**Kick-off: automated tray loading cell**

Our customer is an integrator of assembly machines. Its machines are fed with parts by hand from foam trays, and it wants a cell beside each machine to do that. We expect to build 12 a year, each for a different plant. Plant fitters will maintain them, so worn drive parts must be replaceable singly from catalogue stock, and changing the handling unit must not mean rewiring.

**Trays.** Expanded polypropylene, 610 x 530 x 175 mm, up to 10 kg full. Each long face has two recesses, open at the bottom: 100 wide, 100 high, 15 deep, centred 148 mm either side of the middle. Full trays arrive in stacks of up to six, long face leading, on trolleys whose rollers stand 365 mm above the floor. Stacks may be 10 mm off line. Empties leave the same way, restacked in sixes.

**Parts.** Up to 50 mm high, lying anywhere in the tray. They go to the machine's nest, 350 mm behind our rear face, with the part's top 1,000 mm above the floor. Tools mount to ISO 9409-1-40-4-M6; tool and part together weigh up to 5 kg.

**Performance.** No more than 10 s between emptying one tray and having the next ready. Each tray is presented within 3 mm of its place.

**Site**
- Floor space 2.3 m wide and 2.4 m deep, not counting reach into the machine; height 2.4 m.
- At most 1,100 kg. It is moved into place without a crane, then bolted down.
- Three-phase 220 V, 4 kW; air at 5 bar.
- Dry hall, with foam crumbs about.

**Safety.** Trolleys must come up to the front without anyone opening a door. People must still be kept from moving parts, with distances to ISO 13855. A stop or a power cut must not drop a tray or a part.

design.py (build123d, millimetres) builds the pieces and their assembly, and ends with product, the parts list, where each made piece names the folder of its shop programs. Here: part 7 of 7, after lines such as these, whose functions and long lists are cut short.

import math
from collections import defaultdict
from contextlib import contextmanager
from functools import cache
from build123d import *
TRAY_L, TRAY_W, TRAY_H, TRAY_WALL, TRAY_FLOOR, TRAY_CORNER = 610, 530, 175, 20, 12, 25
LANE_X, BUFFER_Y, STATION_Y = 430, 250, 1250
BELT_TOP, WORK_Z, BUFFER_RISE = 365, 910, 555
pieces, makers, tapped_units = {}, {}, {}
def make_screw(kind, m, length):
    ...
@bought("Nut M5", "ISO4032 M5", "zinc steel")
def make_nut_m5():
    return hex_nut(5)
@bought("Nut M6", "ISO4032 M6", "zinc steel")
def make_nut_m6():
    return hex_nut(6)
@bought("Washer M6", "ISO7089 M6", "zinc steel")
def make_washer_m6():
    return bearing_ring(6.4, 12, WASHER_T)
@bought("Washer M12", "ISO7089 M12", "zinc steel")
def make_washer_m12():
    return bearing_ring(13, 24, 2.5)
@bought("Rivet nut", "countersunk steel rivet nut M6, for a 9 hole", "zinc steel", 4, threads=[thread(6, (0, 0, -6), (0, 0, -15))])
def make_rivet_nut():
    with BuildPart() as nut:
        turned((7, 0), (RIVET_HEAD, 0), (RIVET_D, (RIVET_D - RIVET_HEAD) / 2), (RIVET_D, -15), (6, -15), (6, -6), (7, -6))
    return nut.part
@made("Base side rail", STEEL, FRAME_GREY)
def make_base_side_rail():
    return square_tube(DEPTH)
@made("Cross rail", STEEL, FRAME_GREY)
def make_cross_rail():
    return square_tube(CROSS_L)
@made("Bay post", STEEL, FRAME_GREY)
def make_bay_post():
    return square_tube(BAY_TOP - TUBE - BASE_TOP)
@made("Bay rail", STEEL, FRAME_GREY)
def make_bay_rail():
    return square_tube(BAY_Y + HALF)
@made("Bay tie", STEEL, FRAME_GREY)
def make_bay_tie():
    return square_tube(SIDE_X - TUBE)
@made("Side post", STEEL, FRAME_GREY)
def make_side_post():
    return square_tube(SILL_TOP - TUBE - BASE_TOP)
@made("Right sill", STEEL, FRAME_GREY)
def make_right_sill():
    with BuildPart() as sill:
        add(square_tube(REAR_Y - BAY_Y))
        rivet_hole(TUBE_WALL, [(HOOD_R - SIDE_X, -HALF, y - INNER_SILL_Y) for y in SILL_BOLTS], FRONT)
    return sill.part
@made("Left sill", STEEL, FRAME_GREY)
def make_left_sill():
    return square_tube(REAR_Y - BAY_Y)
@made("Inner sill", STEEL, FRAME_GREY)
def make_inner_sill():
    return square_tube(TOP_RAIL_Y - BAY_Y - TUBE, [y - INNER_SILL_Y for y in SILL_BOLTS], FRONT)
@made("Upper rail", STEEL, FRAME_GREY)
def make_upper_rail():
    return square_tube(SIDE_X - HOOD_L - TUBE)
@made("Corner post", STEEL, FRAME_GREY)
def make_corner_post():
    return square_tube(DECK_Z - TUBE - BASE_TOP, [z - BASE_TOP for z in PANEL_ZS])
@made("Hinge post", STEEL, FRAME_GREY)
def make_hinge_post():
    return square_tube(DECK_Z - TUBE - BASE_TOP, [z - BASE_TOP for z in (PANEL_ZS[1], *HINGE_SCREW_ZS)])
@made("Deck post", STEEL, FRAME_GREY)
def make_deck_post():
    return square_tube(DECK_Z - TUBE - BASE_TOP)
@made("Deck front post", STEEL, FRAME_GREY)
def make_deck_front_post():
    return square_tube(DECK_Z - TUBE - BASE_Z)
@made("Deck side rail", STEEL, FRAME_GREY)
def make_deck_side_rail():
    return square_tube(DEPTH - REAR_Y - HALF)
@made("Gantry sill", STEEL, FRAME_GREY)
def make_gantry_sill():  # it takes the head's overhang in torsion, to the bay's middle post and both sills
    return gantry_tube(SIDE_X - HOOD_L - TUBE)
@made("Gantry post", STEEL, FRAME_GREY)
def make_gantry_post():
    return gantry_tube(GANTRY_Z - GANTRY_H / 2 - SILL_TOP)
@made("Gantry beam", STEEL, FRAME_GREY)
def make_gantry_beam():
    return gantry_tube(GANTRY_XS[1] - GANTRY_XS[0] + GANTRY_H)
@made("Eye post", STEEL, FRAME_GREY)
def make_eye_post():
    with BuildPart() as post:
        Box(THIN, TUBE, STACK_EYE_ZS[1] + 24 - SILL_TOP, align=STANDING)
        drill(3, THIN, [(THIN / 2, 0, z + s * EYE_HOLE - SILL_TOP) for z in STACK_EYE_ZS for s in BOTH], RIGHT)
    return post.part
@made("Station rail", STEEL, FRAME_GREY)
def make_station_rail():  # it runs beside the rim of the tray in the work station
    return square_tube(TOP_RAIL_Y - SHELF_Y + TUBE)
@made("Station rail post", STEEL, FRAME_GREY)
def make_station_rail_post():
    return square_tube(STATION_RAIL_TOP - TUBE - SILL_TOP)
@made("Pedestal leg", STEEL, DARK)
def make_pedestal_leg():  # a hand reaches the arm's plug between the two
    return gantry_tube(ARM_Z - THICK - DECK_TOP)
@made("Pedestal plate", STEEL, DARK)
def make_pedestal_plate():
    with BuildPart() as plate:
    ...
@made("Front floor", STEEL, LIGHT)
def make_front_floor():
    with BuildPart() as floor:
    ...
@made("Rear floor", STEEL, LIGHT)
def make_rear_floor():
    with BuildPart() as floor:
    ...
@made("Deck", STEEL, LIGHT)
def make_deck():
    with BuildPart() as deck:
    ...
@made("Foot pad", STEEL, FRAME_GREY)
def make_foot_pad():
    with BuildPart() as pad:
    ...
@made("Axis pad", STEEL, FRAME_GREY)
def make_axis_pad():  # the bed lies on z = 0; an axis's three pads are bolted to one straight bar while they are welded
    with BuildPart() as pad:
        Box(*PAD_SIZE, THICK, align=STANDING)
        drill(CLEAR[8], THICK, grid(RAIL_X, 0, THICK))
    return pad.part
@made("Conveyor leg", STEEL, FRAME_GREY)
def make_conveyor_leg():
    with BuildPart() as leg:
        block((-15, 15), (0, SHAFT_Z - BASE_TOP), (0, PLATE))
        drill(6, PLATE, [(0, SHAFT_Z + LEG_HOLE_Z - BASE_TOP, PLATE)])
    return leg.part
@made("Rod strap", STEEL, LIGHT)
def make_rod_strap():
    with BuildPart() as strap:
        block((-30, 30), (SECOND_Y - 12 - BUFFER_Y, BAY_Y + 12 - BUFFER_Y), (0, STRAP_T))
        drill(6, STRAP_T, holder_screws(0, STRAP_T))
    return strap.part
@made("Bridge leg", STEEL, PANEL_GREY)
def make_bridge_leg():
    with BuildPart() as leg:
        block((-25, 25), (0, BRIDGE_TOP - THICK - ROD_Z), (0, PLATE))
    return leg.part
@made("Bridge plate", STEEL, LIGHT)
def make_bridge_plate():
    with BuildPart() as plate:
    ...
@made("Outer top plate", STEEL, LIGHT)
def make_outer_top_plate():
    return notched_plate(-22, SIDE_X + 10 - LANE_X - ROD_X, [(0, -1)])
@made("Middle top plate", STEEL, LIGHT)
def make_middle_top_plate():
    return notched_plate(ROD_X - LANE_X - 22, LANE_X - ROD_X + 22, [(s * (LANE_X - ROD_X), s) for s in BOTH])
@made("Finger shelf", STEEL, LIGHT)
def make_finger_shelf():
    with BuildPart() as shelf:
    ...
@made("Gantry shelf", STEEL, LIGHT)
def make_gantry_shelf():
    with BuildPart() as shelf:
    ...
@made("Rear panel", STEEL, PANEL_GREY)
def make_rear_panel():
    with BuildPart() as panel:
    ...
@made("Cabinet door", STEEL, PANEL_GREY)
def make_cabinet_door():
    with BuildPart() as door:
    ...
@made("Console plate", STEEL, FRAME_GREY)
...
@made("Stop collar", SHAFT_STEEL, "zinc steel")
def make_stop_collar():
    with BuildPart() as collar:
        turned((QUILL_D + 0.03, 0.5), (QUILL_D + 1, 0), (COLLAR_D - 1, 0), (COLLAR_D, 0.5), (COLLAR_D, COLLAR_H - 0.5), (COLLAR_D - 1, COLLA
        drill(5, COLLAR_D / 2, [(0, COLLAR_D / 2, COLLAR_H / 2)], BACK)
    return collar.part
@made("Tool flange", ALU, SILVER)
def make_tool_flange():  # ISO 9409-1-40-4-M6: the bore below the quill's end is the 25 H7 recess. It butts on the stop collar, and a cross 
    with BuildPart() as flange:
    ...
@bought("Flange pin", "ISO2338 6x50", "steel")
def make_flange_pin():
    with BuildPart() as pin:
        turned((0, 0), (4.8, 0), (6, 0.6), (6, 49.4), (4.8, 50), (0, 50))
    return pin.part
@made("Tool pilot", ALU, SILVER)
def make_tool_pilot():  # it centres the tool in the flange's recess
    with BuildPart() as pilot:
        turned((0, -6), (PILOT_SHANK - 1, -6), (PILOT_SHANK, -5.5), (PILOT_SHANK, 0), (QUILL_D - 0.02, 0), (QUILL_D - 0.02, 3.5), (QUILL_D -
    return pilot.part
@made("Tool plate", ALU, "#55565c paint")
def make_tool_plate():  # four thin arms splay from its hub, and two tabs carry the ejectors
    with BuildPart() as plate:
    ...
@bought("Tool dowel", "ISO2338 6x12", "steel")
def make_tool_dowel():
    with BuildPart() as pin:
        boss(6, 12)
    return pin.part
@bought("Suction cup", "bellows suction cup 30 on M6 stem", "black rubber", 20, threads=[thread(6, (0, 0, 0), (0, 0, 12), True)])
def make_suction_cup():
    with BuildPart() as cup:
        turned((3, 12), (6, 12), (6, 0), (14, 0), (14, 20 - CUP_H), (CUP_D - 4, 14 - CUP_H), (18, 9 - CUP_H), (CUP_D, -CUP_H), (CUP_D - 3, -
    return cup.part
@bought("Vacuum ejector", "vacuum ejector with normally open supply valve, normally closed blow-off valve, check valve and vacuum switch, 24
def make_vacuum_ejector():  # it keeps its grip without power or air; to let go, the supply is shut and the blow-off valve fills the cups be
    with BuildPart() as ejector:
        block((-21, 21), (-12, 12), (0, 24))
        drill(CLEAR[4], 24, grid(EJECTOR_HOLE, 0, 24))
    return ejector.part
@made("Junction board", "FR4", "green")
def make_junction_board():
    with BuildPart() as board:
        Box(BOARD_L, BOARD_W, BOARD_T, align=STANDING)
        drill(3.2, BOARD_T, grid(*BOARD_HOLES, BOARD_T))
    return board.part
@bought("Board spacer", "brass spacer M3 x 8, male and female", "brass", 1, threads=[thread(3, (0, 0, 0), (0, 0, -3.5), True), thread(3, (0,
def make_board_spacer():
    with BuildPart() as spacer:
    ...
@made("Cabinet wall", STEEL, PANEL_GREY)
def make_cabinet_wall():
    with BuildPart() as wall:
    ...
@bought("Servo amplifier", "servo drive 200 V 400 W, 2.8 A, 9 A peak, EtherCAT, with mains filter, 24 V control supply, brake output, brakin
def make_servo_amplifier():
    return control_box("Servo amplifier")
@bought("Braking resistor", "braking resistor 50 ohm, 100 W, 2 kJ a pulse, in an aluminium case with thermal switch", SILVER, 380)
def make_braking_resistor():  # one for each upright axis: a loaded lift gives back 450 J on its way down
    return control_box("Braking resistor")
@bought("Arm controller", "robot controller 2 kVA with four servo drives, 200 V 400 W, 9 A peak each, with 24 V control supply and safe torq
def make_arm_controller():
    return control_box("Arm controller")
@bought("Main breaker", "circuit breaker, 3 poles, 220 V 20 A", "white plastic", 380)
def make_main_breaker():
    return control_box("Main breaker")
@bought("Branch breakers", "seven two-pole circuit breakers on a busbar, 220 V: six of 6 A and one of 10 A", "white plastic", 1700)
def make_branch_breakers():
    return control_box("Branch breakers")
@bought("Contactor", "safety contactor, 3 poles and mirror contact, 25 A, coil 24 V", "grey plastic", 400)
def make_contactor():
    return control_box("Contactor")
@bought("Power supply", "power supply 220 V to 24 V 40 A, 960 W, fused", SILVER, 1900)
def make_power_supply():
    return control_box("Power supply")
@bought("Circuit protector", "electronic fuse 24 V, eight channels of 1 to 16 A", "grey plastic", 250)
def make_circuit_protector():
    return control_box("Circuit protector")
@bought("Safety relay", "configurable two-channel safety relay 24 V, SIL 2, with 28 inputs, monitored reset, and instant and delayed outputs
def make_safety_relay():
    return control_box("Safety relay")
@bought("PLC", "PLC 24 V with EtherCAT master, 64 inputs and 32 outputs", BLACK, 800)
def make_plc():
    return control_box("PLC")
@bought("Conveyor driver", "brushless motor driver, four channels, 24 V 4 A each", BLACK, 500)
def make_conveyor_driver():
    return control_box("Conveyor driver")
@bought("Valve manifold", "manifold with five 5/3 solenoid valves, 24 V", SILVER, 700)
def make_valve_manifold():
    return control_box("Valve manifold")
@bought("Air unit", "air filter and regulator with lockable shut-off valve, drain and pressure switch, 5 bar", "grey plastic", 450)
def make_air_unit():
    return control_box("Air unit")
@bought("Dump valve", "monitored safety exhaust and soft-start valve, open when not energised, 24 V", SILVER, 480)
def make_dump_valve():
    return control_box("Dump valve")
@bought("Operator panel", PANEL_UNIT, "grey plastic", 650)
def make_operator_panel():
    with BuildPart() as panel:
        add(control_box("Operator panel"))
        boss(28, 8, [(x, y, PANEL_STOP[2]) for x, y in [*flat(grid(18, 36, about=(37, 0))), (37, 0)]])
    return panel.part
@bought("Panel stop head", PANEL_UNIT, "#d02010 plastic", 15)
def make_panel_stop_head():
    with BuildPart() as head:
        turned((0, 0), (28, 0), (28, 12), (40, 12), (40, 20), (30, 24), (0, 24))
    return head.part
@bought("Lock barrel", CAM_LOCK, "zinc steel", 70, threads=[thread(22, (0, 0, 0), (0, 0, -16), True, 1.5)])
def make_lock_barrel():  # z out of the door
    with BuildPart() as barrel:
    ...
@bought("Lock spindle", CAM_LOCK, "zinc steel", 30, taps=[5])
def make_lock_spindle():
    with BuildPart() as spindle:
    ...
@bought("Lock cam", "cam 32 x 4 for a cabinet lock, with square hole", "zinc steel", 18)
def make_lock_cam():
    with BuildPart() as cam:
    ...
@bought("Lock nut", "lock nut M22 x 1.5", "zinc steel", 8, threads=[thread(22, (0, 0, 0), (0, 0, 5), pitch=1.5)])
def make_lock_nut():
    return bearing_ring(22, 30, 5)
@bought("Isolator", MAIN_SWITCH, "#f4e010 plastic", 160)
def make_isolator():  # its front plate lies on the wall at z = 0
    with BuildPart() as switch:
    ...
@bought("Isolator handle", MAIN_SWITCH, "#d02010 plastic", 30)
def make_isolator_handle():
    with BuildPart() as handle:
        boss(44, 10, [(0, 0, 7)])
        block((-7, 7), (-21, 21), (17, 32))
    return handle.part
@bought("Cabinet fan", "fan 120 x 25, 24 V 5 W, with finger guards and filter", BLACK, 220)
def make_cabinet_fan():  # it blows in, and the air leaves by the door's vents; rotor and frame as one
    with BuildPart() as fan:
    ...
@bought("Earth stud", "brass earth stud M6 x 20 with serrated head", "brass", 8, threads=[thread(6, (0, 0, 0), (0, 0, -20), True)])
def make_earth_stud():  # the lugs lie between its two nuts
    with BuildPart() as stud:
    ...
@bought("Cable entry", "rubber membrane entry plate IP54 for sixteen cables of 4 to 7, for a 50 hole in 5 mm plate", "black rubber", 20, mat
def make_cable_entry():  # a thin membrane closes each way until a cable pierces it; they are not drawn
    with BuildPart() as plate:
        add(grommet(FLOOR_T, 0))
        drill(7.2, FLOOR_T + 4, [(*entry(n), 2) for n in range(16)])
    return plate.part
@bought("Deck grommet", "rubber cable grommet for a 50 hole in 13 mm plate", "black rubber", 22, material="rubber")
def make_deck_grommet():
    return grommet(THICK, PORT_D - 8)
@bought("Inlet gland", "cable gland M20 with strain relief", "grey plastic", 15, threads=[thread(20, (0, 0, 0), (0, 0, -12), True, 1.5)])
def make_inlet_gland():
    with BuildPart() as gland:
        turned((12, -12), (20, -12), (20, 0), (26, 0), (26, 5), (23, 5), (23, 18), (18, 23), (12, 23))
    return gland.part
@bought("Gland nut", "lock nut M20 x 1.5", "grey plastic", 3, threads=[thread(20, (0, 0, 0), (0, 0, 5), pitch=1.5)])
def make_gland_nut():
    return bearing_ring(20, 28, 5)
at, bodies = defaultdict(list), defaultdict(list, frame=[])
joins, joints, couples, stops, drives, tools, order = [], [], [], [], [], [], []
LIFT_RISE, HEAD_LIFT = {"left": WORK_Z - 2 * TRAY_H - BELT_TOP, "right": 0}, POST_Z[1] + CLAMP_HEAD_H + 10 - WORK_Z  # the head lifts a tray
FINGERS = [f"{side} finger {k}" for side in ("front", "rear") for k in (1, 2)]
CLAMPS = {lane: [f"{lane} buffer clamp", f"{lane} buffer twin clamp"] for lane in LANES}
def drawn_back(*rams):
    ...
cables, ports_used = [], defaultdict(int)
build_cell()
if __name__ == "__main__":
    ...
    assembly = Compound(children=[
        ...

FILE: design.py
        *[place * make_screw("Countersunk", 6, 16) for place in at["Countersunk screw M6x16, thread lock"]],  # Countersunk screw M6x16, thread lock
        *[place * make_screw("Countersunk", 6, 25) for place in at["Countersunk screw M6x25, thread lock"]],  # Countersunk screw M6x25, thread lock
        at["Set screw M4x3, thread lock"][0] * make_screw("Set", 4, 3),  # Set screw M4x3, thread lock-1
        *[place * make_screw("Set", 4, 4) for place in at["Set screw M4x4, thread lock"]],  # Set screw M4x4, thread lock
        at["Set screw M4x10, thread lock"][0] * make_screw("Set", 4, 10),  # Set screw M4x10, thread lock-1
        *[place * make_screw("Set", 5, 8) for place in at["Set screw M5x8, thread lock"]],  # Set screw M5x8, thread lock
        *[place * make_screw("Set", 5, 12) for place in at["Set screw M5x12, thread lock"]],  # Set screw M5x12, thread lock
        *[place * make_screw("Set", 5, 16) for place in at["Set screw M5x16, thread lock"]],  # Set screw M5x16, thread lock
        at["Set screw M6x12, thread lock"][0] * make_screw("Set", 6, 12),  # Set screw M6x12, thread lock-1
        *[place * make_screw("Set", 6, 16) for place in at["Set screw M6x16, thread lock"]],  # Set screw M6x16, thread lock
    ])

    product = {
        "name": "EPP tray loading cell with SCARA robot",
        "yearly": 12,

        "pieces": {name: piece for name, piece in pieces.items() if at[name]},
        "bodies": bodies,
        "joins": joins,
        "joints": joints,
        "stops": stops,
        "couples": couples,
        "drives": drives,
        "tools": tools,
        "carries": [{"on": ["Front belt bed-3", "Front belt bed-4"], "newtons": 600}],  # six full trays
        "stands": False,
        "mounted": [f"Anchor plate-{k}" for k in range(1, 5)],  # two floor anchors hold each
        "order": order,
        # Mains, 3 x 220 V 20 A on 2.5 mm2 cores: inlet gland, main switch, breaker, two safety contactors in series, then the branch breakers.
        #   Each of the six amplifiers (2.8 A, 9 A peak) has a 6 A branch and a 0.75 mm2 cable of its own; the arm controller has 10 A and 1.5 mm2.
        #   Each amplifier feeds one servo, its brake and its encoder by a 7 mm hybrid cable: two buffers, two lifts, transfer, head. EtherCAT runs from the PLC through all six.
        #   The amplifiers of the buffers, lifts and head each switch a braking resistor in at 380 V (7.6 A, 2.9 kW); its 5 mm cable also has the thermal switch's pair.
        #   Through the base connector, the arm controller feeds the shoulder and elbow stators (200 V, 9 A peak, 5 mm cables) and the wrist and quill motors (200 V, 5.5 A peak, 4 mm cables).
        #   The earth core goes from the main switch's earth terminal to the cabinet's stud; the frame is one weldment with the cabinet. The door has an earth lead, and each motor cable an earth core.
        # 24 V 40 A from the power supply, ahead of the contactors, through the circuit protector. Always on: safety relay with its scanners and switches (4 A), PLC and fan (2 A each), the amplifiers' logic and brakes (6 A), the arm controller's logic (4 A).
        #   Through two more safety contactors in series: the conveyor driver (16 A on 2.5 mm2; 4 A to each geared motor, 6 mm cables) and the PLC's valve outputs (2 A).
        #   PLC inputs: twelve limit and home switches, the fill sensor, the 26 reed switches of the 13 cylinders, the air unit's pressure switch, the panel's start, mode and load requests, and the safety relay's state.
        #   No axis moves until the pressure is there and each ram in its way reports the right end. PLC outputs: the tower light and the manifold's four valves (left clamps, right clamps, jaw, fingers).
        #   Safety relay, two channels: both scanners, four guard switches, the dock switch, the host machine's guards, both stop buttons, the contactors' mirror contacts and the panel's reset.
        #   Each scanner watches the ground along two sides, so both bays, the side openings and the rear opening lie inside the field. By ISO 13855 it reaches 1600 x 0.6 s + 1180 + 100 for error,
        #   or 2300, from the frame, 2350 at the front, where the conveyors stand out, and 2800 at the rear, where the tool swings out. There it is taught round the host machine, which must be docked and shut, and which the relay stops in turn.
        #   After a reset, the relay closes only if the fields are cleared within 10 s; the key switch does not mute them.
        #   A foot in a field, a stop or an open door at once drops the 24 V contactors and the dump valve, and makes all servos brake on a ramp; 0.5 s later safe torque off and the mains contactors follow, and the brakes close.
        #   A load request finishes the stroke in hand, parks buffers and lifts, and then stops the cell the same way, until the operator resets it.
        # 24 V 2 A from the arm controller's logic supply to the junction board in the inner link: the quill and wrist brakes and both ejectors' supply and blow-off valves. A stop does not drop the part.
        #   The 5 V of the elbow, wrist and quill encoders, and a data pair for each, pass over the same board; the shoulder's encoder has a cable of its own.
        # Air, 5 bar, all outside the cabinet: air unit, dump valve, manifold, then the buffer clamps, the jaw and the fingers, whose lock valves keep the trays held in a short stop. The ejectors are fed ahead of the dump valve.
        "cables": cables,
        # The right buffer sets its three trays on the three below, lets go, grips the fourth again and parts the stack of six. Meanwhile the arm takes the last part
        #   out of the tray's far corner, the right lift takes the empty tray down, and the transfer brings a full one.
        "show": [
            {"light": True, "move": {"shoulder": 100, "elbow": -20, "right buffer": 3 * TRAY_H - BUFFER_RISE, "left front conveyor": 720, "right rear conveyor": 720}, "seconds": 0.8},
            {"move": {"shoulder": 169, "elbow": 62, "wrist": 97, **drawn_back(*CLAMPS["right"]), "left buffer": -180, "right lift": 180, "work tray": 180}, "seconds": 0.7},
            {"move": {"quill": -255, **dict.fromkeys(CLAMPS["right"], 0), "left buffer": -370, "right lift": 360, "work tray": 360}, "seconds": 0.5},
            {"move": {"quill": 0, "right buffer": 18, "left buffer": -BUFFER_RISE, "right lift": WORK_Z - BELT_TOP, "work tray": WORK_Z - BELT_TOP}, "seconds": 0.5},
            {"move": {"shoulder": 100, "elbow": -20, **drawn_back(*CLAMPS["left"], *FINGERS)}, "seconds": 0.6},
            {"move": {"shoulder": 0, "elbow": 0, "wrist": 0, "head": -HEAD_LIFT, "right lift": WORK_Z - BELT_TOP - TRAY_H}, "seconds": 1.1},  # the empty tray levels the next one, so that the fingers can go in
            {"move": {"transfer": -2 * LANE_X, "quill": -200}, "seconds": 1.4},
            {"move": {"head": 0, "quill": 0, "left lift": TRAY_H, "right front conveyor": -108, "finished stack": 50}, "seconds": 1},
            {"move": dict.fromkeys(FINGERS, 0), "seconds": 0.3},
            {"move": drawn_back("jaw"), "seconds": 0.3},
        ],
        "spec": {"grams": 870000, "volts": 220, "watts": 4000},
    }
